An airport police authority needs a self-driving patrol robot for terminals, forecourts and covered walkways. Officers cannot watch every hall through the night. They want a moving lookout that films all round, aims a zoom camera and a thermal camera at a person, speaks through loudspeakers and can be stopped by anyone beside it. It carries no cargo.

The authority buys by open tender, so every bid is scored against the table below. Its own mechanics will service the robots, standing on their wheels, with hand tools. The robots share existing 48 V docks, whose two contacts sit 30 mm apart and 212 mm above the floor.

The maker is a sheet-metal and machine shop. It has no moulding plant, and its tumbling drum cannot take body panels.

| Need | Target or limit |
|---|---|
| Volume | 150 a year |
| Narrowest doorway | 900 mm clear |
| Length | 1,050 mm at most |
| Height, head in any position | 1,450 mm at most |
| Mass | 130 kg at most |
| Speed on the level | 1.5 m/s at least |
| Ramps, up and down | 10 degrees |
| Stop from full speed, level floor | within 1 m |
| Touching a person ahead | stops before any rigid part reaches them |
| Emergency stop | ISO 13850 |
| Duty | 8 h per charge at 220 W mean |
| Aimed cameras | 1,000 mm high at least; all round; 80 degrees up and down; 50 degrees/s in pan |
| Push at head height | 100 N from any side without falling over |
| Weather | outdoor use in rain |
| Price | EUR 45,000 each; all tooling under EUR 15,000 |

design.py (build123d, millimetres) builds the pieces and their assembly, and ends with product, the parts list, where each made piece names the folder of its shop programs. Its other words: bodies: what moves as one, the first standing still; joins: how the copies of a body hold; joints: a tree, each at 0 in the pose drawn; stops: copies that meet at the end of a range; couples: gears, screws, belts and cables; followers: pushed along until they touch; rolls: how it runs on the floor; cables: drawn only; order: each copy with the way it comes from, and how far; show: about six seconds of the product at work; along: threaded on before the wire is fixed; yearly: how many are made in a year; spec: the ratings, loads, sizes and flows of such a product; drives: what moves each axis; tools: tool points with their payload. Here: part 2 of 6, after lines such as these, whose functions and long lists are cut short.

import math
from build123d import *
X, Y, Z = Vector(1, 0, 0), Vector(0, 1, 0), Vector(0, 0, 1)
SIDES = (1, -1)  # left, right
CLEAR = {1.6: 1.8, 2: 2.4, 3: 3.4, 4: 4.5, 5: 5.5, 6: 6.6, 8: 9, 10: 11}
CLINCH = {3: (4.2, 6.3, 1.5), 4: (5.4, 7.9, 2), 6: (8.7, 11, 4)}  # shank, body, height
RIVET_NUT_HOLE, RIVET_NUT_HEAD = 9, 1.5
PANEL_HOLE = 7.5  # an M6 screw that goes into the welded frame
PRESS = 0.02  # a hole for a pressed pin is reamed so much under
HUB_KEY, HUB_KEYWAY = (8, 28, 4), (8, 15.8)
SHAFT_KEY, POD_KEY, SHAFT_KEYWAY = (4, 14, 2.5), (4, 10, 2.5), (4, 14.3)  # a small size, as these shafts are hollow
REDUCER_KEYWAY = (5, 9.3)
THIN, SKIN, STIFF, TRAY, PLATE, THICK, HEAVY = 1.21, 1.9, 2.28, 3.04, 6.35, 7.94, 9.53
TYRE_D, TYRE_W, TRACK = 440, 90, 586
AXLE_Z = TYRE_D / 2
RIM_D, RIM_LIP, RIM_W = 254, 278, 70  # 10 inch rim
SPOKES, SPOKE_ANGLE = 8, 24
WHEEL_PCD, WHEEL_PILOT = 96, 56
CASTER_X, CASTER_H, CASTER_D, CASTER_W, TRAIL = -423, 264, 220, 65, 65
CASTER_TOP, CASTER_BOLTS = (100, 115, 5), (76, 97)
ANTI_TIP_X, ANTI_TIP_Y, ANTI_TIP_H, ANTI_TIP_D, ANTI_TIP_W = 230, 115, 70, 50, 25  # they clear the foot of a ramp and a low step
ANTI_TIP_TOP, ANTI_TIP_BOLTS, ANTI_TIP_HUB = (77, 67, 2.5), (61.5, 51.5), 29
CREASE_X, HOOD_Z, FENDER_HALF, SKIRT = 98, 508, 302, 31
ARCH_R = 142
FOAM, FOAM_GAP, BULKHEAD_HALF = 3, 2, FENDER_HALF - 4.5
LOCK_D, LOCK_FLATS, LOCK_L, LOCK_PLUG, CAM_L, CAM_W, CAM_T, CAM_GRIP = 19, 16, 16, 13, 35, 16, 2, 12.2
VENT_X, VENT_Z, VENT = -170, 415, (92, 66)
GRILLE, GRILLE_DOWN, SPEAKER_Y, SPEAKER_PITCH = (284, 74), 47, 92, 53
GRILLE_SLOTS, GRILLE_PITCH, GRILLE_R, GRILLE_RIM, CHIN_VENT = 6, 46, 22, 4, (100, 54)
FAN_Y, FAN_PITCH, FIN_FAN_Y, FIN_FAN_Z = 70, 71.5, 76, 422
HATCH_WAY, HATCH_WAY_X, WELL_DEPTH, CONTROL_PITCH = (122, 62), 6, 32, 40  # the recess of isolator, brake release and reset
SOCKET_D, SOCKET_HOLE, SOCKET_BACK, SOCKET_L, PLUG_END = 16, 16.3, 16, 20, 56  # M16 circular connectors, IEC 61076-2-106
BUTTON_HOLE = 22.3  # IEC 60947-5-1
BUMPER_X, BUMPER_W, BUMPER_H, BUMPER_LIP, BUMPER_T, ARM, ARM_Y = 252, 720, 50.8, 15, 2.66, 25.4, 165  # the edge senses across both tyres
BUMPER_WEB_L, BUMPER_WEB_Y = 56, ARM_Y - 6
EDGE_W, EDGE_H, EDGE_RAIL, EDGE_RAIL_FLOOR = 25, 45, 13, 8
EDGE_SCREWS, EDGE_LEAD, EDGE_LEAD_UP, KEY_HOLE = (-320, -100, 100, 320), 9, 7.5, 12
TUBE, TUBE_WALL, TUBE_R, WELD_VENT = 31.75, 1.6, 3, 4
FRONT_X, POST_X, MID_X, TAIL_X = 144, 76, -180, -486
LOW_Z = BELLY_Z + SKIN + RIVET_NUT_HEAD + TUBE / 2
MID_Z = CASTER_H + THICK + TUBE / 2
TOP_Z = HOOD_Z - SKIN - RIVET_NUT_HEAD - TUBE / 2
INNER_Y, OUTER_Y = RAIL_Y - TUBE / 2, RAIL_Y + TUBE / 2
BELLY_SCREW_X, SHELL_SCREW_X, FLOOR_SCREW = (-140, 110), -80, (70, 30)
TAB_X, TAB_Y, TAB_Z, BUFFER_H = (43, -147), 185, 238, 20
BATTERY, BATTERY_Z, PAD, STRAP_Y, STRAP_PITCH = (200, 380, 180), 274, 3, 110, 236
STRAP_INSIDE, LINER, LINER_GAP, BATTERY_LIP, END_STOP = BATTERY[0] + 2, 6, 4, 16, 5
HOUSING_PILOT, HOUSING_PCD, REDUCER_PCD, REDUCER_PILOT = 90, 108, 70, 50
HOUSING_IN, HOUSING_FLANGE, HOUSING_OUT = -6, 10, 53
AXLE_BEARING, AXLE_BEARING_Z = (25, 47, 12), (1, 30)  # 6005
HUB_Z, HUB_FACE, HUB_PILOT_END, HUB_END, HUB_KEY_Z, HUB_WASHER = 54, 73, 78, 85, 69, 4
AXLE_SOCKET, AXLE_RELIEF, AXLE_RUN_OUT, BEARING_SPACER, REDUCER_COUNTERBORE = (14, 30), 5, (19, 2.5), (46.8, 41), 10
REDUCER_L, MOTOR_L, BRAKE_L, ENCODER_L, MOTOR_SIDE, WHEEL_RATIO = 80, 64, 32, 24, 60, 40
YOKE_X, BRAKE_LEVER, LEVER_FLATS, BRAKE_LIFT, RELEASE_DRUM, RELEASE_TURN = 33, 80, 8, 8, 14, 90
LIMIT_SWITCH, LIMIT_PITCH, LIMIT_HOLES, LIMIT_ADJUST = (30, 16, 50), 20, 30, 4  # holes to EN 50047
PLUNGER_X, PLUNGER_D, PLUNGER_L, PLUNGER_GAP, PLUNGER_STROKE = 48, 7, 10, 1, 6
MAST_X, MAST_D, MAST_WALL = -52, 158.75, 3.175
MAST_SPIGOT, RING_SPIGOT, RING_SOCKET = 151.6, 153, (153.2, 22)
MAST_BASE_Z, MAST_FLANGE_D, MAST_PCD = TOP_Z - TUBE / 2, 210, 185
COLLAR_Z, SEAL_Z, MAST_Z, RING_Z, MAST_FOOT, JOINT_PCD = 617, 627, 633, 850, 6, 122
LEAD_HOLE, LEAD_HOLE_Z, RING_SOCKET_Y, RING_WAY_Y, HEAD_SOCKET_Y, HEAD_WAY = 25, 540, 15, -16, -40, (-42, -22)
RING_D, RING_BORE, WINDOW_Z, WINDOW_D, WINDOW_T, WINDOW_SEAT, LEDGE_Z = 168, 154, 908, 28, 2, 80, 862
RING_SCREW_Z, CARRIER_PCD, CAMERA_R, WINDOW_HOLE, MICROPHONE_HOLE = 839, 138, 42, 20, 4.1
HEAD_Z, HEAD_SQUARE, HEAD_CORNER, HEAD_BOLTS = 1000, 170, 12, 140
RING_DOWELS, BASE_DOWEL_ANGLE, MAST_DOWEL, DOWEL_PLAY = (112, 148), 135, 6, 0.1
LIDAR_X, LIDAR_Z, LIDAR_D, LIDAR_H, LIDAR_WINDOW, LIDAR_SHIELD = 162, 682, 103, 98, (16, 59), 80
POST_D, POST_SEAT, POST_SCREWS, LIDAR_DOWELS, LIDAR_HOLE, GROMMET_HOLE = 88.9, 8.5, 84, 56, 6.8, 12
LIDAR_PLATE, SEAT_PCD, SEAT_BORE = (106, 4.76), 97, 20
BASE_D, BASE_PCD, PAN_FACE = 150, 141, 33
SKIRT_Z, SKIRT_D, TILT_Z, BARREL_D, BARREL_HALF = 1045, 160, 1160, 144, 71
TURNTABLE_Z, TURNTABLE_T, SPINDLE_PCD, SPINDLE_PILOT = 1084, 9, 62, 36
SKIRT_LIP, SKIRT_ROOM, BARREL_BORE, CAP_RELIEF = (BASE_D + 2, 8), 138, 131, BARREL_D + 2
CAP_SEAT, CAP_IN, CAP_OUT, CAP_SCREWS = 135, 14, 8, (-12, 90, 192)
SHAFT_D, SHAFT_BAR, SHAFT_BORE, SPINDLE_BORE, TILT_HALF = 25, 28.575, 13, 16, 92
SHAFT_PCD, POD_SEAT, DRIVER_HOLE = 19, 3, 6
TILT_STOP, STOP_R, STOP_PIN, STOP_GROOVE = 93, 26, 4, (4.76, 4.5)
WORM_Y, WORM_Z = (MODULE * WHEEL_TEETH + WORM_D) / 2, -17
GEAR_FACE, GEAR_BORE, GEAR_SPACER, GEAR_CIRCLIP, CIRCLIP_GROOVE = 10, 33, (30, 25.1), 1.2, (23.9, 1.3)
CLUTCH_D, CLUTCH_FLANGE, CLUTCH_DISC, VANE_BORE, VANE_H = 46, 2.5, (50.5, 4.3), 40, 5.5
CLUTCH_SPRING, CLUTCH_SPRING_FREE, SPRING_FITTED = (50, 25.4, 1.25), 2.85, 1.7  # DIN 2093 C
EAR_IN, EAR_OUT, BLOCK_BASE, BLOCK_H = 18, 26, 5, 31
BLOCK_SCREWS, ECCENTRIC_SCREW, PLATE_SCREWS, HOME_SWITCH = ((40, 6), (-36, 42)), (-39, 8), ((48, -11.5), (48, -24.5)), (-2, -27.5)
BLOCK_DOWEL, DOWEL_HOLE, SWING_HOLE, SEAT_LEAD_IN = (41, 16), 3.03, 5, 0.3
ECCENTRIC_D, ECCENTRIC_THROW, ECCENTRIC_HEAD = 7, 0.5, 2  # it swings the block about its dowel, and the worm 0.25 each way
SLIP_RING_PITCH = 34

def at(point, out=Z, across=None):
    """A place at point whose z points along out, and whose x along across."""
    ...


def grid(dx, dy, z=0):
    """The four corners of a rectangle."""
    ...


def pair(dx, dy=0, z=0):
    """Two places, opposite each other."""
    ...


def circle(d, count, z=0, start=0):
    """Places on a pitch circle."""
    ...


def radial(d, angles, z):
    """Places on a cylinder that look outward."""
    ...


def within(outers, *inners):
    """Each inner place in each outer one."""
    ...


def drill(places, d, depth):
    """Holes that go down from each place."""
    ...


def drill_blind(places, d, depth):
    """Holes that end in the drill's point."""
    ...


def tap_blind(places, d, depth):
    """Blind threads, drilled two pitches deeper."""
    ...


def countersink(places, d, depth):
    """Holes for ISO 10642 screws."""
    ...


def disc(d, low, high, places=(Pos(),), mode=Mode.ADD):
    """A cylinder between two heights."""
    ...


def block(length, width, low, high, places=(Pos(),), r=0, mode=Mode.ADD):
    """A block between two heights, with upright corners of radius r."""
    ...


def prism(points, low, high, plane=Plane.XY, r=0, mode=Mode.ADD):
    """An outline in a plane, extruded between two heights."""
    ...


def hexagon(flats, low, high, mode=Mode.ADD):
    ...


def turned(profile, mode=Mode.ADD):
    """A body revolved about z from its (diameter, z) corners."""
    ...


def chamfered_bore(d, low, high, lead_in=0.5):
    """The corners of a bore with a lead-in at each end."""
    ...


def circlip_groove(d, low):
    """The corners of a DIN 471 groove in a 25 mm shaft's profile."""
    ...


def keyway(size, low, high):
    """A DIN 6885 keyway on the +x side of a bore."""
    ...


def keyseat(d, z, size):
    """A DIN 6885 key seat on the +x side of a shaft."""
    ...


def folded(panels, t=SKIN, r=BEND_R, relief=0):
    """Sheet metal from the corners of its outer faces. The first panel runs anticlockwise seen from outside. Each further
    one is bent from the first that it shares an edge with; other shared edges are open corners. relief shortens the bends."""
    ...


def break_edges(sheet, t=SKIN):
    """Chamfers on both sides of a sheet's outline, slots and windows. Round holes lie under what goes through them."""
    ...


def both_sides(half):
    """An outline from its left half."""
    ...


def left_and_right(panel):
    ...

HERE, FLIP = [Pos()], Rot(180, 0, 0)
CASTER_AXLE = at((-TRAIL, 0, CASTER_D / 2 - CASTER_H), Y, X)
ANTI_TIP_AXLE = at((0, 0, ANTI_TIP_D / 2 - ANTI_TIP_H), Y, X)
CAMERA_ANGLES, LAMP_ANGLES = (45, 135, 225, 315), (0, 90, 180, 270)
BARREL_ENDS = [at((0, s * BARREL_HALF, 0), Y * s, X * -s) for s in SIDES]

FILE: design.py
def make_lock_cam():
    root, tip = -LOCK_L - 0.2, -CAM_GRIP
    line = [(-CAM_W / 2, root), (12, root), (19, tip), (CAM_L, tip)]
    with BuildPart() as cam:
        prism(line + [(x, z - CAM_T) for x, z in reversed(line)], -CAM_W / 2, CAM_W / 2, Plane.XZ)
        block(CAM_L + CAM_W / 2, CAM_W, root - CAM_T, tip, [Pos(CAM_L / 2 - CAM_W / 4, 0)], r=6, mode=Mode.INTERSECT)
        block(7.1, 7.1, root - CAM_T, root, mode=Mode.SUBTRACT)
        for s in SIDES:  # ramps draw the hatch onto its gasket
            prism([(s * CAM_W / 2, tip), (s * CAM_W / 2, tip - 1.6), (s * 1.5, tip)], 16, CAM_L, Plane.YZ, mode=Mode.SUBTRACT)
        prism([(CAM_L, tip), (CAM_L, tip - 1.6), (CAM_L - 5, tip)], -CAM_W / 2, CAM_W / 2, Plane.XZ, mode=Mode.SUBTRACT)
    return cam.part


def make_isolator_bracket():
    half, high, floor = HATCH_WAY[0] / 2 + 2 * SKIN, HATCH_WAY[1] / 2, -SKIN
    with BuildPart() as bracket:
        folded([both_sides([(-half, high, floor), (half, high, floor)]), *[both_sides([(s * half, high, floor), (s * half, high, WELL_DEPTH - 2 * SKIN)]) for s in SIDES]])
        drill(HERE + pair(2 * CONTROL_PITCH), BUTTON_HOLE, SKIN)
        strike = WELL_DEPTH + FOAM_GAP - CAM_GRIP
        block(4 * SKIN, 38, strike - CAM_T - 5, strike, [Pos(half, 0)], mode=Mode.SUBTRACT)  # the lock's cam turns into this slot
    return bracket.part


def make_grille():
    with BuildPart() as grille:
        with BuildSketch():
            RectangleRounded(*GRILLE, GRILLE_R)
            with GridLocations(GRILLE_PITCH, 0, GRILLE_SLOTS, 1):
                SlotOverall(60, 11, rotation=-50, mode=Mode.SUBTRACT)
        extrude(amount=SKIN)
        drill(within(pair(2 * SPEAKER_Y), *grid(SPEAKER_PITCH, SPEAKER_PITCH, SKIN)), CLEAR[3], SKIN)
    return grille.part


def make_grille_rim(brushed=True):
    with BuildPart() as rim:
        for step, mode in ((GRILLE_RIM, Mode.ADD), (0.3, Mode.SUBTRACT)):
            block(*[side + 2 * step for side in GRILLE], 0, TRAY, r=GRILLE_R + step, mode=mode)
        if brushed:
            break_edges(rim, TRAY)
    return rim.part


def make_vent_filter():
    with BuildPart() as mat:
        block(VENT[0] + 14, VENT[1] + 26, 0, 3, r=4)
    return mat.part


def make_chin_filter():
    with BuildPart() as mat:
        block(CHIN_VENT[0] + 14, CHIN_VENT[1] + 16, 0, 10, r=4)  # keeps spray out
    return mat.part


# ---------------------------------------------------------------- frame and bumper


def box_tube(length, width=TUBE, height=TUBE):
    """A length of welded steel tube along x."""
    section = [at((0, 0, 0), X, Y)]
    block(width, height, -length / 2, length / 2, section, r=TUBE_R)
    block(width - 2 * TUBE_WALL, height - 2 * TUBE_WALL, -length / 2, length / 2, section, r=TUBE_R - TUBE_WALL, mode=Mode.SUBTRACT)


def frame_tube(length, holes, d=RIVET_NUT_HOLE):
    """A frame member with holes in its upper wall, which take rivet nuts or vent it."""
    with BuildPart() as tube:
        box_tube(length)
        drill([Pos(x, 0, TUBE / 2) for x in holes], d, TUBE_WALL)
    return tube.part


def make_lower_rail():
    return frame_tube(FRONT_X - MID_X + TUBE, [x - (FRONT_X + MID_X) / 2 for x in BELLY_SCREW_X])


def make_top_rail():
    return frame_tube(POST_X - TAIL_X + TUBE, [SHELL_SCREW_X - (POST_X + TAIL_X) / 2])


def make_caster_rail():
    return frame_tube(MID_X - TAIL_X, [100], WELD_VENT)


def make_cross_member():
    return frame_tube(2 * INNER_Y, [-ARM_Y, ARM_Y])


def make_post():
    return frame_tube(TOP_Z - LOW_Z - TUBE, [0], WELD_VENT)


def make_tail_post():
    return frame_tube(TOP_Z - MID_Z - TUBE, [0], WELD_VENT)


def make_axle_plate():
    low, rear, side = LOW_Z - AXLE_Z - 10, MID_X, ARCH_R + 4
    with BuildPart() as plate:
        prism([(rear, low), (side, low), (side, 62), (62, side), (-62, side), (rear, 28)], -PLATE / 2, PLATE / 2, r=5)
        drill([Pos(0, 0, PLATE / 2)], HOUSING_PILOT + 0.5, PLATE)
        drill(circle(HOUSING_PCD, 6, PLATE / 2), 6, PLATE)
    return plate.part


def make_caster_plate():
    with BuildPart() as plate:
        block(158, CASTER_TOP[1], 0, THICK, r=5)
        Hole(64 / 2)
        drill(grid(*CASTER_BOLTS, THICK), 8, THICK)
        drill([Pos(s * FLOOR_SCREW[0], FLOOR_SCREW[1], THICK) for s in SIDES], 6, THICK)
    return plate.part


def make_mast_plate():
    with BuildPart() as plate:
        block(POST_X - MID_X, MAST_FLANGE_D + 6, -THICK, 0, r=5)
        drill(HERE, 130, THICK)
        drill(circle(MAST_PCD, 6, start=30), 8, THICK)
        drill(pair(MAST_PCD), MAST_DOWEL - PRESS, THICK)
    return plate.part


def make_buffer_tab():
    with BuildPart() as tab:
        block(53, 2 * (INNER_Y - TAB_Y), -PLATE, 0, [Pos(17, 0)], r=2)
        drill(HERE, 6, PLATE)
    return tab.part


def make_tray_tab():
    with BuildPart() as tab:
        block(30, 2 * (INNER_Y - TAB_Y), 0, PLATE, r=2)
        Hole(6 / 2)
    return tab.part


def make_fan_plate():
    rise = TOP_Z - FIN_FAN_Z
    with BuildPart() as plate:
        prism([(-44, -44), (44, -44), (44, rise), (-44, rise)], -SKIN, 0, r=4)
        drill(HERE, 76, SKIN)
        drill(pair(FAN_PITCH, FAN_PITCH), CLEAR[4], SKIN)
    return plate.part


def make_battery_tray():
    """Its front lip turns down, so that the computer slides out over it."""
    lips = (BATTERY_LIP, SKIN - BATTERY_LIP, BATTERY_LIP, BATTERY_LIP)
    floor = [(a * 132, b * INNER_Y, 0) for a, b in ((-1, 1), (1, 1), (1, -1), (-1, -1))]
    with BuildPart() as tray:
        folded([floor, *[[a, b, (*b[:2], lip), (*a[:2], lip)] for a, b, lip in zip(floor, floor[1:] + floor[:1], lips)]])
        drill(grid(STRAP_PITCH, 2 * STRAP_Y, SKIN), CLINCH[6][0], SKIN)
        block(130, 110, 0, SKIN, pair(0, 170), r=15, mode=Mode.SUBTRACT)
    return tray.part


def make_battery_pad():
    with BuildPart() as pad:
        block(*BATTERY[:2], 0, PAD, r=8)
        block(130, 280, 0, PAD, r=15, mode=Mode.SUBTRACT)
    return pad.part


def make_battery_strap():
    half, top = STRAP_INSIDE / 2 + SKIN, PAD + BATTERY[2] + LINER_GAP + SKIN
    line = [(half, TUBE / 2, top), (half, TUBE / 2, SKIN), (STRAP_PITCH / 2 + 9, TUBE / 2, SKIN)]
    line = line[::-1] + [(-x, y, z) for x, y, z in line]
    with BuildPart() as strap:
        folded([both_sides([a, b]) for a, b in zip(line, line[1:])])
        drill(pair(STRAP_PITCH, z=SKIN), PANEL_HOLE, SKIN)
    return strap.part


def make_strap_liner():
    """Firm foam, which the strap squeezes by a third onto the pack."""
    with BuildPart() as liner:
        block(BATTERY[0] - 10, TUBE - 2, -LINER, 0, r=3)
    return liner.part


def make_battery_stop():
    with BuildPart() as stop:
        block(BATTERY[0] - 20, BATTERY_LIP - SKIN - PAD, 0, END_STOP, r=2)
    return stop.part


def make_bumper_bar(brushed=True):
    """A shallow channel along x that opens towards z."""
    back = [(s * BUMPER_W / 2, BUMPER_H / 2, 0) for s in SIDES]
    with BuildPart() as bar:
        folded([both_sides(back)[::-1], *left_and_right(back + [(x, y, BUMPER_LIP) for x, y, z in back[::-1]])], BUMPER_T, 3)
        fillet(bar.edges().filter_by(Axis.Y).group_by(Axis.Z)[-1], 6)
        drill([Pos(x, 0, BUMPER_T) for x in EDGE_SCREWS], CLEAR[5], BUMPER_T)
        drill([Pos(ARM_Y, EDGE_LEAD_UP, BUMPER_T)], EDGE_LEAD, BUMPER_T)  # switch lead
        if brushed:
            break_edges(bar, BUMPER_T)
    return bar.part


def make_bumper_web():
    """It stands under an arm, backs the channel's lower half and carries the anti-tip plate."""
    with BuildPart() as web:
        block(BUMPER_WEB_L, BUMPER_H - ARM, -PLATE / 2, PLATE / 2, r=1)
    return web.part


def make_bumper_arm():
    length = BUMPER_X - POST_X + TUBE / 2
    with BuildPart() as arm:
        box_tube(length, ARM, ARM)
        screws = [Pos(x - BUMPER_X + length / 2, 0, ARM / 2) for x in (POST_X, FRONT_X)]
        drill(screws, PANEL_HOLE, ARM)
        drill(screws, KEY_HOLE, TUBE_WALL)
    return arm.part


def edge_foot(mode):
    """The dovetail by which the rubber sits in its rail."""
    half = [(EDGE_W / 2 - 3, EDGE_RAIL_FLOOR), (EDGE_W / 2 - 6, EDGE_RAIL)]
    prism(half + [(-y, z) for y, z in reversed(half)], -BUMPER_W / 2, BUMPER_W / 2, Plane.YZ, mode=mode)


def make_edge_rail():
    with BuildPart() as rail:
        block(BUMPER_W, EDGE_W, 0, EDGE_RAIL)
        edge_foot(Mode.SUBTRACT)
        drill([Pos(x, 0) * FLIP for x in EDGE_SCREWS], 5, EDGE_RAIL_FLOOR)
    return rail.part


def make_safety_edge():
    """Hollow rubber with capped ends; its chamber and contact strips are not drawn."""
    with BuildPart() as edge:
        with BuildSketch(Plane.YZ), Locations((0, EDGE_RAIL)):
            SlotOverall(2 * EDGE_H, EDGE_W, rotation=90)
            Rectangle(2 * EDGE_W, 2 * EDGE_H, align=(Align.CENTER, Align.MAX), mode=Mode.SUBTRACT)
        extrude(amount=BUMPER_W / 2, both=True)
        edge_foot(Mode.ADD)
    return edge.part


def make_tube_plug(width, height):
    with BuildPart() as plug:
        block(width, height, 0, 3, r=TUBE_R)
        block(width - 2 * TUBE_WALL, height - 2 * TUBE_WALL, -12, 0, r=TUBE_R - TUBE_WALL)
        block(width - 8, height - 8, -12, 0, r=1, mode=Mode.SUBTRACT)
    return plug.part


def make_anti_tip_plate():
    with BuildPart() as plate:
        block(ANTI_TIP_TOP[0] + 3, ANTI_TIP_TOP[1] + 3, 0, THICK, r=6)
        block(2 * (ANTI_TIP_X - BUMPER_X + BUMPER_WEB_L), 30, 0, THICK, [Pos(0, BUMPER_WEB_Y - ANTI_TIP_Y - 8)], r=3)  # under the web
        Hole(44 / 2)
        drill(grid(*ANTI_TIP_BOLTS, THICK), 8, THICK)
    return plate.part


def make_anti_tip_fork():
    length, width, t = ANTI_TIP_TOP
    low, half = ANTI_TIP_D / 2 - ANTI_TIP_H - 12, ANTI_TIP_HUB / 2 + t
    with BuildPart() as fork:
        with BuildSketch(Plane.XZ) as leg:
            Polygon((-length / 2 + 6, -t), (-11, low), (11, low), (length / 2 - 6, -t), align=None)
            fillet(leg.vertices().sort_by(Axis.Y)[:2], 10)
        extrude(amount=half, both=True)
        block(length, ANTI_TIP_HUB, low, -t, mode=Mode.SUBTRACT)
        block(length, width, -t, 0, r=7)
        drill(grid(*ANTI_TIP_BOLTS), 8.5, t)
        disc(8, -half, half, [ANTI_TIP_AXLE])
        with BuildSketch(Plane(ANTI_TIP_AXLE).offset(half), Plane(ANTI_TIP_AXLE).offset(-half - 6)):
            RegularPolygon(7.5, 6)
        extrude(amount=6)
    return fork.part


def make_anti_tip_wheel():
    half = [(8.1, ANTI_TIP_HUB / 2 - 0.2), (20, ANTI_TIP_HUB / 2 - 0.2), (22, 5), (ANTI_TIP_D - 18, 5), (ANTI_TIP_D - 14, ANTI_TIP_W / 2), (ANTI_TIP_D, ANTI_TIP_W / 2)]
    with BuildPart() as wheel:
        turned(half + [(d, -z) for d, z in reversed(half)])
        fillet(wheel.edges().filter_by(GeomType.CIRCLE).sort_by(SortBy.RADIUS)[-2:], 5.5)
    return wheel.part


# ---------------------------------------------------------------- drive units and wheels

HOUSING_OUTSIDE = [(HOUSING_PILOT - 2, HOUSING_IN), (HOUSING_PILOT, HOUSING_IN + 1), (HOUSING_PILOT, 0), (123, 0), (124, 0.5), (124, HOUSING_FLANGE - 0.5), (123, HOUSING_FLANGE), (86, HOUSING_FLANGE), (86, HOUSING_OUT - 1), (84, HOUSING_OUT)]
HOUSING_INSIDE = [(REDUCER_PILOT + 1, HOUSING_IN), (REDUCER_PILOT, HOUSING_IN + 0.5), (REDUCER_PILOT, -2), (41, -2), (41, 1), (47, 1), (47, 42), (49.5, 42), (49.5, 43.85), (47, 43.85), (47, HOUSING_OUT - 1), (48, HOUSING_OUT)]
AXLE_OUTSIDE = [(24, -2), (25, -1.5), (25, -0.3), (23.9, -0.3), (23.9, 1), (25, 1), (25, 42), (28.5, 42), (30, 44), (30, HUB_Z - 0.3), (29.4, HUB_Z), (24.98, HUB_Z), (24.98, HUB_END - 1), (24, HUB_END - 0.5)]
SOCKET_END, RUN_OUT_END = AXLE_SOCKET[1] - 2, AXLE_SOCKET[1] - 2 + AXLE_RUN_OUT[1]
AXLE_INSIDE = [(AXLE_SOCKET[0] + 1, -2), (AXLE_SOCKET[0], -1.5), (AXLE_SOCKET[0], SOCKET_END), (AXLE_RUN_OUT[0], SOCKET_END), (AXLE_RUN_OUT[0], RUN_OUT_END), (AXLE_SOCKET[0], RUN_OUT_END), (AXLE_SOCKET[0], RUN_OUT_END + 1)]
HUB_OUTSIDE = [(43, HUB_Z), (44, HUB_Z + 0.5), (44, HUB_FACE - 10), (117, HUB_FACE - 10), (118, HUB_FACE - 9.5), (118, HUB_FACE - 0.5), (117, HUB_FACE), (WHEEL_PILOT - 0.1, HUB_FACE), (WHEEL_PILOT - 0.1, HUB_PILOT_END - 1), (WHEEL_PILOT - 2.1, HUB_PILOT_END), (44, HUB_PILOT_END), (44, HUB_END - 0.5), (43, HUB_END)]
HUB_INSIDE = [(26, HUB_Z), (25, HUB_Z + 0.5), (25, HUB_END - 0.5), (26, HUB_END)]
WHEEL_FACE = OUTER_Y + PLATE + HUB_FACE - TRACK / 2
MOTOR_Z = HOUSING_IN - REDUCER_L
LEVER_SEAT = at((-YOKE_X - 5, 0, 0), -X, Y)
LEVER_Y = OUTER_Y + PLATE + MOTOR_Z - MOTOR_L - BRAKE_L / 2
RELEASE_SWITCHES = [at((PLUNGER_X, s * (LEVER_Y - LEVER_FLATS / 2 - PLUNGER_GAP - PLUNGER_L), AXLE_Z), Y * s, X) for s in SIDES]
SHELF_Z = AXLE_Z - LIMIT_SWITCH[1] / 2
SHELF_SLOTS = within([Pos(PLUNGER_X, (switch * Pos(0, 0, -LIMIT_HOLES)).position.Y, SHELF_Z) for switch in RELEASE_SWITCHES], *pair(LIMIT_PITCH))


def make_bearing_housing():
    with BuildPart() as housing:
        turned(HOUSING_OUTSIDE + HOUSING_INSIDE[::-1])
        drill(circle(HOUSING_PCD, 6, HOUSING_FLANGE), CLEAR[6], HOUSING_FLANGE)
        drill(circle(REDUCER_PCD, 4, HOUSING_OUT, 45), CLEAR[5], HOUSING_OUT - HOUSING_IN)
        drill(circle(REDUCER_PCD, 4, HOUSING_OUT, 45), REDUCER_COUNTERBORE, 22)
    return housing.part


def make_bearing_spacer():
    with BuildPart() as spacer:
        disc(BEARING_SPACER[0], AXLE_BEARING_Z[0] + AXLE_BEARING[2], AXLE_BEARING_Z[1])
        Hole(BEARING_SPACER[1] / 2)
    return spacer.part


def make_stub_axle():
    with BuildPart() as axle:
        turned([(0, -2), *AXLE_OUTSIDE, (0, HUB_END - 0.5)])
        drill_blind([Pos(0, 0, -2) * FLIP], AXLE_SOCKET[0] - 0.5, AXLE_SOCKET[1] + AXLE_RELIEF)
        turned([(0, -2), *AXLE_INSIDE, (0, AXLE_INSIDE[-1][1])], Mode.SUBTRACT)
        keyway(REDUCER_KEYWAY, -2, SOCKET_END)  # it runs out into the groove
        keyseat(AXLE_BEARING[0], HUB_KEY_Z, HUB_KEY)
        tap_blind([Pos(0, 0, HUB_END - 0.5)], 10, 19)
    return axle.part


def make_wheel_hub():
    with BuildPart() as hub:
        turned(HUB_OUTSIDE + HUB_INSIDE[::-1])
        keyway(HUB_KEYWAY, HUB_Z, HUB_END)
        drill(circle(WHEEL_PCD, 4, HUB_FACE, 38), 10, 10)
    return hub.part


def make_reducer_case():
    with BuildPart() as case:
        disc(MOTOR_SIDE, MOTOR_Z, HOUSING_IN)
        block(62, 62, HOUSING_IN - 10, HOUSING_IN, r=6)
        block(MOTOR_SIDE, MOTOR_SIDE, MOTOR_Z, MOTOR_Z + 22, r=5)
        disc(REDUCER_PILOT - 0.03, HOUSING_IN, HOUSING_IN + 3)
        disc(17.2, MOTOR_Z, 0, mode=Mode.SUBTRACT)
        disc(25, MOTOR_Z, MOTOR_Z + 6, mode=Mode.SUBTRACT)
        disc(46, MOTOR_Z + 6, HOUSING_IN - 16, mode=Mode.SUBTRACT)
        disc(50, MOTOR_Z, MOTOR_Z + 3.5, mode=Mode.SUBTRACT)
        drill(circle(REDUCER_PCD, 4, HOUSING_IN, 45), 5, 10)
        drill(within(circle(REDUCER_PCD, 4, MOTOR_Z, 45), FLIP), 4, 12)
    return case.part


def make_reducer_output():
    with BuildPart() as shaft:
        disc(44, HOUSING_IN - 46, HOUSING_IN - 16.1)  # planet carriers
        disc(17.1, HOUSING_IN - 17, HOUSING_IN + 3)
        disc(13.98, HOUSING_IN, 28)
        chamfer(shaft.edges().sort_by(Axis.Z)[-1], 0.6)
        block(5, 5, 1, 26, [Pos(6.5, 0)])
    return shaft.part


def make_reducer_input():
    with BuildPart() as sun:
        disc(24.9, 4, 7)
        disc(30, 6.1, REDUCER_L - 46.2)  # hub and sun gear
        disc(14, 0, 30, mode=Mode.SUBTRACT)
        keyway(REDUCER_KEYWAY, 0, 30)
    return sun.part


def servo_section(low, high):
    """A length of the 60 mm servo, with its corners fluted for the flange screws."""
    block(MOTOR_SIDE, MOTOR_SIDE, low, high, r=5)
    block(16, 16, low, high, grid(54, 54), r=4, mode=Mode.SUBTRACT)


def make_drive_stator():
    with BuildPart() as stator:
        servo_section(-MOTOR_L, 0)
        block(MOTOR_SIDE, MOTOR_SIDE, -7, 0, r=5)
        disc(49.96, 0, 3)
        disc(14.1, -MOTOR_L, 3, mode=Mode.SUBTRACT)
        disc(31, 8 - MOTOR_L, -10, mode=Mode.SUBTRACT)
        drill(circle(REDUCER_PCD, 4, 0, 45), CLEAR[4], 7)
        block(10, 18, -56, -36, [Pos(MOTOR_SIDE / 2 + 5, 0)], r=2)  # keyed power socket
    return stator.part


def make_drive_rotor():
    with BuildPart() as rotor:
        disc(14, -MOTOR_L - BRAKE_L - 8, 29)
        disc(30, 8.1 - MOTOR_L, -10.1)
        block(5, 5, 7, 27, [Pos(6.5, 0)])
    return rotor.part


def make_drive_brake():
    with BuildPart() as brake:
        servo_section(-BRAKE_L, 0)
        disc(5, -MOTOR_SIDE / 2 - 3, MOTOR_SIDE / 2 + 3, [at((0, 0, -BRAKE_L / 2), Y)])  # pins of the hand release
        Hole(14.4 / 2)
    return brake.part


def make_brake_yoke():
    """The brake's hand release: rocked towards the encoder, it lifts the armature off the disc."""
    inside = MOTOR_SIDE + 0.4
    with BuildPart() as yoke:
        block(2 * YOKE_X, inside + 4, -4, 4, r=10)
        block(2 * YOKE_X - 4, inside, -4, 4, r=8, mode=Mode.SUBTRACT)
        block(2 * YOKE_X, 2 * inside, -4, 4, [Pos(YOKE_X + 5, 0)], mode=Mode.SUBTRACT)
        block(6, 10, -4, 4, [Pos(-YOKE_X - 2, 0)])
        drill([LEVER_SEAT], 5, 8)
        drill([at((0, inside, 0), Y)], 5.1, 2 * inside)
    return yoke.part


def make_brake_lever():
    eye = BRAKE_LEVER + LEVER_SEAT.position.X
    with BuildPart() as lever:
        turned([*shank(5, 7), (5, 0), (0, 0)])
        hexagon(LEVER_FLATS, 0, eye + 5)
        drill([at((0, LEVER_FLATS / 2, eye), Y)], 2, LEVER_FLATS)
    return lever.part


def make_release_switch():
    """A brake lever that lifts forces both its contacts open; z runs along the plunger."""
    width, height, length = LIMIT_SWITCH
    with BuildPart() as switch:
        block(width, height, -length, 0, r=1.5)
        drill(HERE, PLUNGER_D + 0.1, 8)
        disc(PLUNGER_D + 3.1, -10 - PLUNGER_STROKE, -8, mode=Mode.SUBTRACT)
        drill(within([at((0, height / 2, -LIMIT_HOLES), Y, X)], *pair(LIMIT_PITCH)), 4.3, height)
    return switch.part


def make_release_plunger():
    with BuildPart() as plunger:
        disc(PLUNGER_D, -8, PLUNGER_L)
        fillet(plunger.edges().sort_by(Axis.Z)[-1], 3)
        disc(PLUNGER_D + 3, -10, -8)
    return plunger.part


def make_switch_bracket():
    """A shelf between the motors; its slots set each plunger's gap."""
    half = SHELF_SLOTS[0].position.Y + 10
    knee = (POST_X + TUBE / 2 + SKIN, half, SHELF_Z)
    with BuildPart() as bracket:
        folded([both_sides([knee, (PLUNGER_X - LIMIT_SWITCH[0] / 2, half, SHELF_Z)]), both_sides([knee, (*knee[:2], LOW_Z)])])
        with BuildSketch(*[Plane(slot) for slot in SHELF_SLOTS]):
            SlotCenterToCenter(LIMIT_ADJUST, CLEAR[4], rotation=90)
        extrude(amount=-SKIN, mode=Mode.SUBTRACT)
    return bracket.part


def make_drive_encoder():
    with BuildPart() as encoder:
        servo_section(-ENCODER_L, 0)
        drill(HERE, 14.4, 10)
        block(10, 16, -20, -4, [Pos(MOTOR_SIDE / 2 + 5, 0)], r=2)  # keyed signal socket
    return encoder.part


def make_wheel():
    half = RIM_W / 2
    rim = [(RIM_LIP, half), (RIM_LIP, half - 4), (RIM_D, half - 5), (RIM_D, 5 - half), (RIM_LIP, 4 - half), (RIM_LIP, -half), (RIM_D + 2, -half), (RIM_D - 8, 8 - half), (RIM_D - 8, half - 8), (RIM_D + 2, half)]
    with BuildSketch() as spoke:
        with BuildLine():
            ThreePointArc((26, -16), (84, -8), (130, -13))
            Line((130, -13), (130, 15))
            ThreePointArc((130, 15), (84, 1), (28, -9))
            Line((28, -9), (26, -16))
        make_face()
    with BuildPart() as wheel:
        turned(rim)
        with BuildSketch(Plane.XY.offset(WHEEL_FACE)):
            Circle(34)
            with PolarLocations(0, SPOKES, SPOKE_ANGLE):
                add(spoke.sketch)
            Circle(RIM_D / 2 - 1, mode=Mode.INTERSECT)
        extrude(amount=half - 2 - WHEEL_FACE)
        block(34, 21, WHEEL_FACE, WHEEL_FACE + 7, circle(WHEEL_PCD - 13, 4, 0, 38), r=10)
        disc(WHEEL_PILOT, 0, half, mode=Mode.SUBTRACT)
        drill(circle(WHEEL_PCD, 4, half, 38), CLEAR[10], half)
        disc(18, WHEEL_FACE + 7, half, circle(WHEEL_PCD, 4, 0, 38), mode=Mode.SUBTRACT)
    return wheel.part


def tyre_body(d, width, seat, bead, lip, grooves):
    """A round-shouldered tyre, open towards its rim, with grooves round its tread."""
    r, half, waist = d / 2, width / 2, (d + lip) / 4
    with BuildSketch(Plane.XZ, mode=Mode.PRIVATE) as section:
        with BuildLine():
            for s in SIDES:
                Polyline((seat / 2, 0), (seat / 2, s * (bead - 1)), (lip / 2, s * bead))
                ThreePointArc((lip / 2, s * bead), (waist, s * half), (r - 0.34 * half, s * 0.8 * half))
            ThreePointArc((r - 0.34 * half, 0.8 * half), (r, 0), (r - 0.34 * half, -0.8 * half))
        make_face()
        with Locations(((lip / 2 + r - 8) / 2, 0)):
            Ellipse((r - lip / 2) / 2 - 5, half - 7, mode=Mode.SUBTRACT)
        with Locations((lip / 2, 0)):
            Rectangle(lip - seat + 10, 2 * bead - 22, mode=Mode.SUBTRACT)
        with Locations(*[(r - 0.5 * z * z / half, z) for z in grooves]):
            Rectangle(7, 3, mode=Mode.SUBTRACT)
    revolve(section.sketch, Axis.Z)


def make_tyre():
    with BuildPart() as tyre:
        tyre_body(TYRE_D, TYRE_W, RIM_D, RIM_W / 2 - 4, RIM_LIP, (-21, -7, 7, 21))
        with Locations(*[p * Rot(s * 20, 0, 0) * Rot(0, -s * 42, 0) for s in SIDES for p in circle(TYRE_D - 23, 36, s * 33, s * 2.5)]):
            Box(7, 3.5, 20, mode=Mode.SUBTRACT)  # shoulder sipes
    return tyre.part


def make_wheel_cap():
    top = RIM_W / 2 - 2
    with BuildPart() as cap:
        turned([(0, top + 11), (50, top + 10), (62, top + 7), (64, top), (WHEEL_PILOT, top), (WHEEL_PILOT, top - 8), (52, top - 8), (52, top + 7), (0, top + 8.5)])
    return cap.part


def make_caster_top():
    with BuildPart() as top:
        block(*CASTER_TOP[:2], -CASTER_TOP[2], 0, r=10)
        turned([(0, -5), (72, -5), (78, -8), (78, -13), (20, -13), (20, -24.1), (40, -24.1), (40, -28), (0, -28)])  # ball races and king pin
        drill(grid(*CASTER_BOLTS), CLEAR[8], CASTER_TOP[2])
    return top.part


def make_caster_fork():
    axle = CASTER_D / 2 - CASTER_H
    with BuildPart() as fork:
        with BuildSketch(Plane.XZ) as leg:
            Polygon((40, -17), (-42, -17), (-TRAIL - 21, axle - 17), (-TRAIL + 11, axle - 17), (30, -62), align=None)
            fillet(leg.vertices().sort_by(Axis.Y)[:3], 13)
        extrude(amount=41, both=True)
        block(300, 74, axle - 30, -24, mode=Mode.SUBTRACT)
        disc(80, -24, -13.1)
        disc(20.2, -24, 0, mode=Mode.SUBTRACT)
        disc(19.9, -37, 37, [CASTER_AXLE])
        disc(12, -53, 53, [CASTER_AXLE])
        with BuildSketch(Plane(CASTER_AXLE).offset(41), Plane(CASTER_AXLE).offset(-49)):
            RegularPolygon(10.5, 6)
        extrude(amount=8)
    return fork.part


def make_caster_rim():
    half = [(20, 36.7), (46, 36.7), (50, 34), (50, 6), (92, 6), (96, 26.5), (122, 26.5), (122, 24), (100, 23)]
    with BuildPart() as rim:
        turned(half + [(d, -z) for d, z in reversed(half)])
        disc(11, -12, 12, circle(72, 4, start=45))
    return rim.part


def make_caster_tyre():
    with BuildPart() as tyre:
        tyre_body(CASTER_D, CASTER_W, 100, 24, 122, (-8, 8))
        with Locations(*[p * Rot(0, -s * 40, 0) for s in SIDES for p in circle(CASTER_D - 15, 28, s * 23, s * 3)]):
            Box(8, 6, 20, mode=Mode.SUBTRACT)  # tread blocks
    return tyre.part


# ---------------------------------------------------------------- mast, camera ring and lidar post

RING_TOP = HEAD_Z - THICK - RING_Z
COLLAR_TOP_OUTSIDE = [(MAST_SPIGOT - 1, -4), (MAST_SPIGOT, -3.5), (MAST_SPIGOT, 0), (MAST_D, 0), (MAST_D, SEAL_Z - COLLAR_Z), (146, SEAL_Z - COLLAR_Z), (146, MAST_Z - COLLAR_Z), (103.9, MAST_Z - COLLAR_Z), (103.9, MAST_Z - COLLAR_Z + 3), (101.9, MAST_Z - COLLAR_Z + 4)]
COLLAR_TOP_INSIDE = [(98, -4), (96, -3), (96, MAST_Z - COLLAR_Z + 3.5), (97, MAST_Z - COLLAR_Z + 4)]
MAST_FOOT_OUTSIDE = [(MAST_D - 1, 0), (MAST_D, 0.5), (MAST_D, MAST_FOOT), (MAST_SPIGOT, MAST_FOOT), (MAST_SPIGOT, MAST_FOOT + 3.5), (MAST_SPIGOT - 1, MAST_FOOT + 4)]
MAST_FOOT_INSIDE = [(105, 0), (104, 0.5), (104, MAST_FOOT + 3.5), (105, MAST_FOOT + 4)]
RING_OUTSIDE = [(RING_SPIGOT - 2, -20), (RING_SPIGOT, -19), (RING_SPIGOT, 0), (MAST_D + 1, 0), (RING_D, 8), (RING_D, 20), (RING_D - 1.6, 20), (RING_D - 1.6, 21.5), (RING_D, 21.5), (RING_D, RING_TOP - 46), (232, RING_TOP - 14), (232, RING_TOP)]
RING_INSIDE = [(140, -20), (140, -7), (124, LEDGE_Z - RING_Z - 11), (124, LEDGE_Z - RING_Z), (RING_BORE, LEDGE_Z - RING_Z), (RING_BORE, RING_TOP)]
LIDAR_SEAT_OUTSIDE = [(81, -POST_SEAT - 3), (82, -POST_SEAT - 2.5), (82, -POST_SEAT), (104, -POST_SEAT), (105, 0.5 - POST_SEAT), (105, -LIDAR_PLATE[1] - 0.5), (104, -LIDAR_PLATE[1])]


def round_tube(d, length):
    disc(d, 0, length)
    disc(d - 2 * MAST_WALL, 0, length, mode=Mode.SUBTRACT)

def make_mast_flange():
    with BuildPart() as flange:
        disc(MAST_FLANGE_D, 0, HEAVY)
        Hole(140 / 2)
        drill(circle(MAST_PCD, 6, HEAVY, 30), CLEAR[8], HEAVY)
        drill(pair(MAST_PCD, z=HEAVY), MAST_DOWEL + DOWEL_PLAY, HEAVY)
    return flange.part


def make_harness_grommet(wall):
    with BuildPart() as grommet:
        turned([(LEAD_HOLE + step, z) for step, z in ((-5, -wall - 2.4), (-1, -wall - 2.4), (2, -wall), (0, -wall), (0, 0), (5, 0), (4, 2), (-5, 2))])
    return grommet.part


def make_collar_tube():
    with BuildPart() as tube:
        round_tube(MAST_D, COLLAR_Z - MAST_BASE_Z - HEAVY)
        drill(radial(MAST_D, (90, 270), LEAD_HOLE_Z - MAST_BASE_Z - HEAVY), LEAD_HOLE, 2 * MAST_WALL)  # the mast's two leads leave above the ledge
    return tube.part


def make_collar_top():
    with BuildPart() as top:
        turned(COLLAR_TOP_OUTSIDE + COLLAR_TOP_INSIDE[::-1])
        drill(circle(JOINT_PCD, 6, MAST_Z - COLLAR_Z), 6, MAST_Z - COLLAR_Z + 4)
    return top.part


def make_mast_foot():
    with BuildPart() as foot:
        turned(MAST_FOOT_OUTSIDE + MAST_FOOT_INSIDE[::-1])
        drill(circle(JOINT_PCD, 6, MAST_FOOT + 4), CLEAR[6], MAST_FOOT + 4)
    return foot.part


def make_mast_tube():
    with BuildPart() as tube:
        round_tube(MAST_D, RING_Z - MAST_Z - MAST_FOOT)
        drill([Pos(0, 0, RING_Z - MAST_Z - MAST_FOOT)], *RING_SOCKET)
        countersink(radial(MAST_D, LAMP_ANGLES, RING_SCREW_Z - MAST_Z - MAST_FOOT), 4, 2 * MAST_WALL)
    return tube.part


def make_camera_ring():
    """Eight windows under a flare that runs out into the square seat of the head."""
    ledge, window = LEDGE_Z - RING_Z, WINDOW_Z - RING_Z
    with BuildPart() as ring:
        turned(RING_OUTSIDE + RING_INSIDE[::-1])
        block(HEAD_SQUARE, HEAD_SQUARE, -20, RING_TOP, r=HEAD_CORNER, mode=Mode.INTERSECT)
        windows = radial(RING_D, CAMERA_ANGLES + LAMP_ANGLES, window)
        drill(windows, WINDOW_D + 1, RING_D / 2 - WINDOW_SEAT)
        drill(windows, WINDOW_HOLE, 12)
        drill(radial(RING_D, [0], window - 22), MICROPHONE_HOLE, 12)  # microphone
        drill(radial(RING_SPIGOT, LAMP_ANGLES, RING_SCREW_Z - RING_Z), 4, 8)
        tap_blind(circle(CARRIER_PCD, 4, ledge), 4, 8)
        tap_blind(grid(HEAD_BOLTS, HEAD_BOLTS, RING_TOP), 6, 14)
        drill_blind(pair(*RING_DOWELS, RING_TOP), 4 + DOWEL_PLAY, 6)
    return ring.part


def make_camera_carrier():
    """A cross that lies on the ring's ledge, with an upright tab for each camera between its arms."""
    spin = lambda a, points: [(Rot(0, 0, a) * Pos(p)).position for p in points]
    top = WINDOW_Z - LEDGE_Z + 21
    root = [(CAMERA_R, 21, 0), (CAMERA_R, -21, 0)]
    tab, arm = [(CAMERA_R - 11, 21, 0), *root, (CAMERA_R - 11, -21, 0)], [(75, 8, 0), (75, -8, 0)]
    with BuildPart() as carrier:
        base = [p for a in CAMERA_ANGLES[::-1] for p in spin(a, tab) + spin(a - 45, arm)]
        folded([base, *[spin(a, [*root, (CAMERA_R, -21, top), (CAMERA_R, 21, top)]) for a in CAMERA_ANGLES]], STIFF, 2.5)
        drill([Pos(0, RING_SOCKET_Y, STIFF)], SOCKET_HOLE, STIFF)
        drill([Pos(0, RING_WAY_Y, STIFF)], LEAD_HOLE, STIFF)  # the head's plug passes here
        drill(circle(CARRIER_PCD, 4, STIFF), CLEAR[4], STIFF)
        cameras = radial(2 * CAMERA_R, CAMERA_ANGLES, WINDOW_Z - LEDGE_Z)
        drill(cameras, 18, STIFF)
        drill(within(cameras, *pair(28, 28)), 2, STIFF)
    return carrier.part


def make_post_flange():
    with BuildPart() as flange:
        block(104, 104, 0, TRAY, r=10)
        Hole(50 / 2)
        drill(grid(POST_SCREWS, POST_SCREWS, TRAY), CLEAR[4], TRAY)
    return flange.part


def make_lidar_post():
    length = LIDAR_Z - POST_SEAT - HOOD_Z - TRAY
    with BuildPart() as post:
        round_tube(POST_D, length)
        drill(radial(POST_D, [180], length - 24), GROMMET_HOLE, 2 * MAST_WALL)
    return post.part


def make_lidar_seat():
    """It is stitch-welded to the post between its screws."""
    with BuildPart() as seat:
        turned([(SEAT_BORE, -POST_SEAT - 3), *LIDAR_SEAT_OUTSIDE, (SEAT_BORE, -LIDAR_PLATE[1])])
        drill(circle(SEAT_PCD, 4, start=45), CLEAR[3], POST_SEAT)
    return seat.part


def make_lidar_plate():
    d, t = LIDAR_PLATE
    with BuildPart() as plate:
        disc(d, -t, 0)
        drill(HERE, LIDAR_HOLE, t)  # 1/4-20 UNC screw
        drill(pair(0, LIDAR_DOWELS), 4 - PRESS, t)
        drill(circle(SEAT_PCD, 4, start=45), 3, t)
    return plate.part


def make_lidar_cap():
    with BuildPart() as cap:
        disc(LIDAR_D + 5, LIDAR_WINDOW[1], LIDAR_H)
        fillet(cap.edges().sort_by(Axis.Z)[-1], 3)
        with Locations(Pos(0, 0, LIDAR_WINDOW[0]) * Rot(0, 0, 180 - LIDAR_SHIELD / 2)):
            Cylinder((LIDAR_D + 5) / 2, LIDAR_WINDOW[1] - LIDAR_WINDOW[0], LIDAR_SHIELD, align=None)  # covers the window towards the mast
        disc(LIDAR_D + 0.4, 0, LIDAR_H - 2.5, mode=Mode.SUBTRACT)
        disc(75, 0, LIDAR_H, mode=Mode.SUBTRACT)
    return cap.part


# ---------------------------------------------------------------- pan and tilt head

PAN_BEARING_Z = (PAN_FACE + 3, PAN_FACE + 15)
SPINDLE_TOP = TURNTABLE_Z - HEAD_Z
# A clutch from below: hub with its vane, wheel, disc, spring
CLUTCH_LOW, DISC_LOW = WORM_Z - GEAR_FACE / 2 - CLUTCH_FLANGE, WORM_Z + GEAR_FACE / 2
SPRING_LOW = DISC_LOW + CLUTCH_DISC[1]
CLUTCH_HIGH = SPRING_LOW + SPRING_FITTED
SPINDLE_END, SPINDLE_GROOVE, SPINDLE_SHOULDER = 4.5, PAN_FACE + CLUTCH_LOW, PAN_FACE + CLUTCH_HIGH
TILT_FACE = BARREL_HALF - CAP_IN
BASE_OUTSIDE = [(BASE_D - 1, 0), (BASE_D, 0.5), (BASE_D, 48), (BASE_D - 2, 49), (78, 49), (78, 71), (76, 72)]
BASE_INSIDE = [(133, 0), (132, 0.5), (132, PAN_FACE), (56, PAN_FACE), (56, 36), (62, 36), (62, 60), (65, 60), (65, 62.15), (62, 62.15), (62, 71), (63, 72)]
SPINDLE_OUTSIDE = [
    (24, SPINDLE_END), (24.98, SPINDLE_END + 0.5), *circlip_groove(24.98, SPINDLE_GROOVE - GEAR_CIRCLIP), (24.98, SPINDLE_SHOULDER),
    (39, SPINDLE_SHOULDER), (40, SPINDLE_SHOULDER + 0.5), (40, 34.15), (37.5, 34.15), (37.5, 36), (40, 36),
    (40, 60), (43.5, 60), (45, 62), (45, SPINDLE_TOP - 6), (73, SPINDLE_TOP - 6), (74, SPINDLE_TOP - 5.5), (74, SPINDLE_TOP - 0.5), (73, SPINDLE_TOP),
    (SPINDLE_PILOT - 0.05, SPINDLE_TOP), (SPINDLE_PILOT - 0.05, SPINDLE_TOP + 3.5), (SPINDLE_PILOT - 1.05, SPINDLE_TOP + 4),
]
SPINDLE_INSIDE = [(SPINDLE_BORE + 1, SPINDLE_END), (SPINDLE_BORE, SPINDLE_END + 0.5), (SPINDLE_BORE, SPINDLE_TOP + 3), (SPINDLE_BORE + 2, SPINDLE_TOP + 4)]
CAP_INSIDE = [(43, -CAP_IN), (42, 0.5 - CAP_IN), (42, 9.1 - CAP_IN), (35, 9.1 - CAP_IN), (35, CAP_OUT - 7), (40, CAP_OUT - 7), (40, CAP_OUT - 1), (41, CAP_OUT)]
CAP_OUTSIDE = [(CAP_SEAT - 2.1, -CAP_IN), (CAP_SEAT - 0.1, 1 - CAP_IN), (CAP_SEAT - 0.1, 0), (BARREL_D, 0), (BARREL_D, CAP_OUT)]
CAP_EDGE = 6
GROOVE_HALF = TILT_STOP - math.degrees((STOP_GROOVE[0] - STOP_PIN) / 2 / STOP_R)
TILT_SHAFT_OUTSIDE = [
    (23.5, -TILT_HALF), (SHAFT_D, 1.5 - TILT_HALF), (SHAFT_D, -TILT_FACE), (SHAFT_BAR, -TILT_FACE), (SHAFT_BAR, TILT_FACE + CLUTCH_LOW), (SHAFT_D, TILT_FACE + CLUTCH_LOW),
    *circlip_groove(SHAFT_D, TILT_FACE - CIRCLIP_GROOVE[1]), (SHAFT_D, TILT_HALF - 1.5), (23.5, TILT_HALF),
]
TILT_SHAFT_INSIDE = [(SHAFT_BORE + 1, -TILT_HALF), (SHAFT_BORE, 0.5 - TILT_HALF), (SHAFT_BORE, TILT_HALF - 0.5), (SHAFT_BORE + 1, TILT_HALF)]
GEAR_INSIDE = chamfered_bore(GEAR_BORE, -GEAR_FACE / 2, GEAR_FACE / 2)
SLEEVE_TOP, CLUTCH_BORE = CLUTCH_FLANGE + GEAR_FACE - 0.5, SHAFT_D + 0.04
CLUTCH_HUB_OUTSIDE = [(CLUTCH_D, -VANE_H), (CLUTCH_D, CLUTCH_FLANGE), (GEAR_BORE - 0.05, CLUTCH_FLANGE), (GEAR_BORE - 0.05, SLEEVE_TOP - 0.5), (GEAR_BORE - 1.05, SLEEVE_TOP)]
CLUTCH_HUB_INSIDE = [(VANE_BORE, -VANE_H), (VANE_BORE, 0), *chamfered_bore(CLUTCH_BORE, 0, SLEEVE_TOP, 0.3)]
CLUTCH_DISC_OUTSIDE = [(CLUTCH_D, 0), (CLUTCH_D, 1), (CLUTCH_DISC[0], 1), CLUTCH_DISC]
CLUTCH_DISC_INSIDE = chamfered_bore(CLUTCH_BORE, 0, CLUTCH_DISC[1], 0.3)
HOME_ANGLE = math.degrees(math.asin(2 * HOME_SWITCH[0] / CLUTCH_D))
GEAR_KEY_Z, POD_KEY_Z = SPRING_LOW - SHAFT_KEY[1] / 2, TILT_HALF - 6.5


def make_head_plate():
    with BuildPart() as plate:
        block(HEAD_SQUARE, HEAD_SQUARE, -THICK, 0, r=HEAD_CORNER)
        prism([(-12, 13), (30, 13), (36, 6), (60, 6), (60, 24), (55, 36), (50, 46), (33, 60), (-12, 60)], -THICK, 0, r=3, mode=Mode.SUBTRACT)  # the pan motor hangs through
        block(18, 30, -THICK, 0, [Pos(0, 6)], r=8, mode=Mode.SUBTRACT)
        drill(grid(HEAD_BOLTS, HEAD_BOLTS), CLEAR[6], THICK)
        drill(circle(BASE_PCD, 4), CLEAR[4], THICK)
        drill(pair(SLIP_RING_PITCH), 3, THICK)
        drill(pair(*RING_DOWELS) + circle(BASE_PCD, 2, start=BASE_DOWEL_ANGLE), 4 - PRESS, THICK)
        drill([Pos(0, HEAD_SOCKET_Y), Pos(*HEAD_WAY)], SOCKET_HOLE, THICK)  # the head's socket, and the way of its leads
    return plate.part


def block_holes(face):
    tap_blind([face * Pos(x, y) * FLIP for x, y in (*BLOCK_SCREWS, ECCENTRIC_SCREW)], 4, 8)
    drill_blind([face * Pos(*BLOCK_DOWEL) * FLIP], 3 - PRESS, 7)


def make_pan_base():
    with BuildPart() as base:
        turned(BASE_OUTSIDE + BASE_INSIDE[::-1])
        tap_blind(within(circle(BASE_PCD, 4), FLIP), 4, 10)
        drill_blind(within(circle(BASE_PCD, 2, start=BASE_DOWEL_ANGLE), FLIP), 4 + DOWEL_PLAY, 6)
        block_holes(Pos(0, 0, PAN_FACE))
    return base.part


def make_pan_spindle():
    with BuildPart() as spindle:
        turned(SPINDLE_OUTSIDE + SPINDLE_INSIDE[::-1])
        keyseat(SHAFT_D, PAN_FACE + GEAR_KEY_Z, SHAFT_KEY)
        drill(circle(SPINDLE_PCD, 4, SPINDLE_TOP, 45), CLEAR[4], 6)
    return spindle.part


def head_body(stock=0, barrel_stock=0):
    """The outside of the T-shaped housing about the tilt axis; stock lengthens its skirt and its barrel."""
    skirt = SKIRT_Z - TILT_Z
    with BuildPart() as body:
        with BuildSketch(Plane.XZ):
            with BuildLine():
                shoulder, neck = (BASE_D / 2 + 1, skirt + 27), (68, 0)
                Polyline(neck, (0, 0), (0, skirt - stock), (SKIRT_D / 2, skirt - stock), (SKIRT_D / 2, skirt + 22), shoulder)
                ThreePointArc(shoulder, (70.5, skirt + 70), neck)
            make_face()
        revolve(axis=Axis.Z)
        Cylinder(BARREL_D / 2, 2 * BARREL_HALF + 50, rotation=(90, 0, 90))
        fillet(body.edges().filter_by(GeomType.BSPLINE), 10)
        disc(CAP_RELIEF, barrel_stock, 30, BARREL_ENDS, mode=Mode.SUBTRACT)
    return body.part


def head_room(beyond=0):
    """What the sand core leaves free above the turntable floor."""
    floor = TURNTABLE_Z + TURNTABLE_T - TILT_Z
    with BuildPart() as room:
        turned([(0, floor), (106, floor), (114, floor + 4), (114, 0), (0, 0)])
        Cylinder(BARREL_BORE / 2, 2 * (BARREL_HALF + beyond), rotation=(90, 0, 90))
    return room.part


def make_head_housing():
    skirt, floor = SKIRT_Z - TILT_Z, TURNTABLE_Z - TILT_Z
    with BuildPart() as housing:
        add(head_body())
        add(head_room(), mode=Mode.SUBTRACT)
        turned([(0, skirt), (SKIRT_LIP[0], skirt), (SKIRT_LIP[0], skirt + SKIRT_LIP[1]), (SKIRT_ROOM, skirt + SKIRT_LIP[1]), (SKIRT_ROOM, floor), (0, floor)], Mode.SUBTRACT)  # rain skirt
        drill([Pos(0, 0, floor) * FLIP], SPINDLE_PILOT, 12)
        drill(within(circle(SPINDLE_PCD, 4, floor, 45), FLIP), 4, 12)
        drill(BARREL_ENDS, CAP_SEAT, CAP_IN + 0.5)
        countersink(within(BARREL_ENDS, *radial(BARREL_D, CAP_SCREWS, -CAP_IN / 2)), 4, 6)
    return housing.part


def make_tilt_cap():
    with BuildPart() as cap:
        turned(CAP_OUTSIDE + CAP_INSIDE[::-1])
        fillet(cap.edges().group_by(Axis.Z)[-1].sort_by(SortBy.LENGTH)[-1], CAP_EDGE)
        tap_blind(radial(CAP_SEAT, CAP_SCREWS, -CAP_IN / 2), 4, 9)
        block_holes(Pos(0, 0, -CAP_IN))
        with BuildSketch(Plane.XY.offset(CAP_OUT)):
            with BuildLine(mode=Mode.PRIVATE) as track:
                CenterArc((0, 0), STOP_R, 90 - GROOVE_HALF, 2 * GROOVE_HALF)
            SlotArc(track.line.edge(), STOP_GROOVE[0])  # its ends stop the tilt
        extrude(amount=-STOP_GROOVE[1], mode=Mode.SUBTRACT)
    return cap.part


def make_tilt_shaft():
    with BuildPart() as shaft:
        turned(TILT_SHAFT_OUTSIDE + TILT_SHAFT_INSIDE[::-1])
        keyseat(SHAFT_D, TILT_FACE + GEAR_KEY_Z, SHAFT_KEY)
        for s in SIDES:
            keyseat(SHAFT_D, s * POD_KEY_Z, POD_KEY)
        tap_blind(within([Pos(), FLIP], *circle(SHAFT_PCD, 3, TILT_HALF, 60)), 3, 8)
        with BuildSketch(Plane(at((0, 0, -10), -Y, Z))):
            SlotOverall(44, 11)  # the pods' leads enter here
        extrude(amount=SHAFT_D, mode=Mode.SUBTRACT)
    return shaft.part


def make_gear_spacer():
    """The tilt spring's seat, under its circlip."""
    with BuildPart() as spacer:
        disc(GEAR_SPACER[0], CLUTCH_HIGH, -GEAR_CIRCLIP)
        Hole(GEAR_SPACER[1] / 2)
    return spacer.part


def make_clutch_hub():
    """The wheel turns on its sleeve. Its vane covers the home switch for half a turn, so the way home is known even after a slip."""
    with BuildPart() as hub:
        turned(CLUTCH_HUB_OUTSIDE + CLUTCH_HUB_INSIDE[::-1])
        block(2 * CLUTCH_D, CLUTCH_D, -VANE_H, 0, [Rot(0, 0, HOME_ANGLE) * Pos(0, -CLUTCH_D / 2)], mode=Mode.SUBTRACT)
        keyway(SHAFT_KEYWAY, 0, SLEEVE_TOP)
    return hub.part


def make_clutch_disc():
    with BuildPart() as plate:
        turned(CLUTCH_DISC_OUTSIDE + CLUTCH_DISC_INSIDE[::-1])
        keyway(SHAFT_KEYWAY, 0, CLUTCH_DISC[1])
    return plate.part


def make_clutch_spring():
    d, bore, t = CLUTCH_SPRING
    with BuildPart() as spring:
        turned([(d - 1, 0), (d, 0), (d, t), (bore + 1, SPRING_FITTED), (bore, SPRING_FITTED), (bore, SPRING_FITTED - t)])
    return spring.part


def make_mesh_eccentric():
    with BuildPart() as bush:
        hexagon(10, 0, ECCENTRIC_HEAD)
        disc(ECCENTRIC_D - 0.03, 0.5 - BLOCK_BASE, 0, [Pos(ECCENTRIC_THROW, 0)])
        Hole(4.1 / 2)
    return bush.part
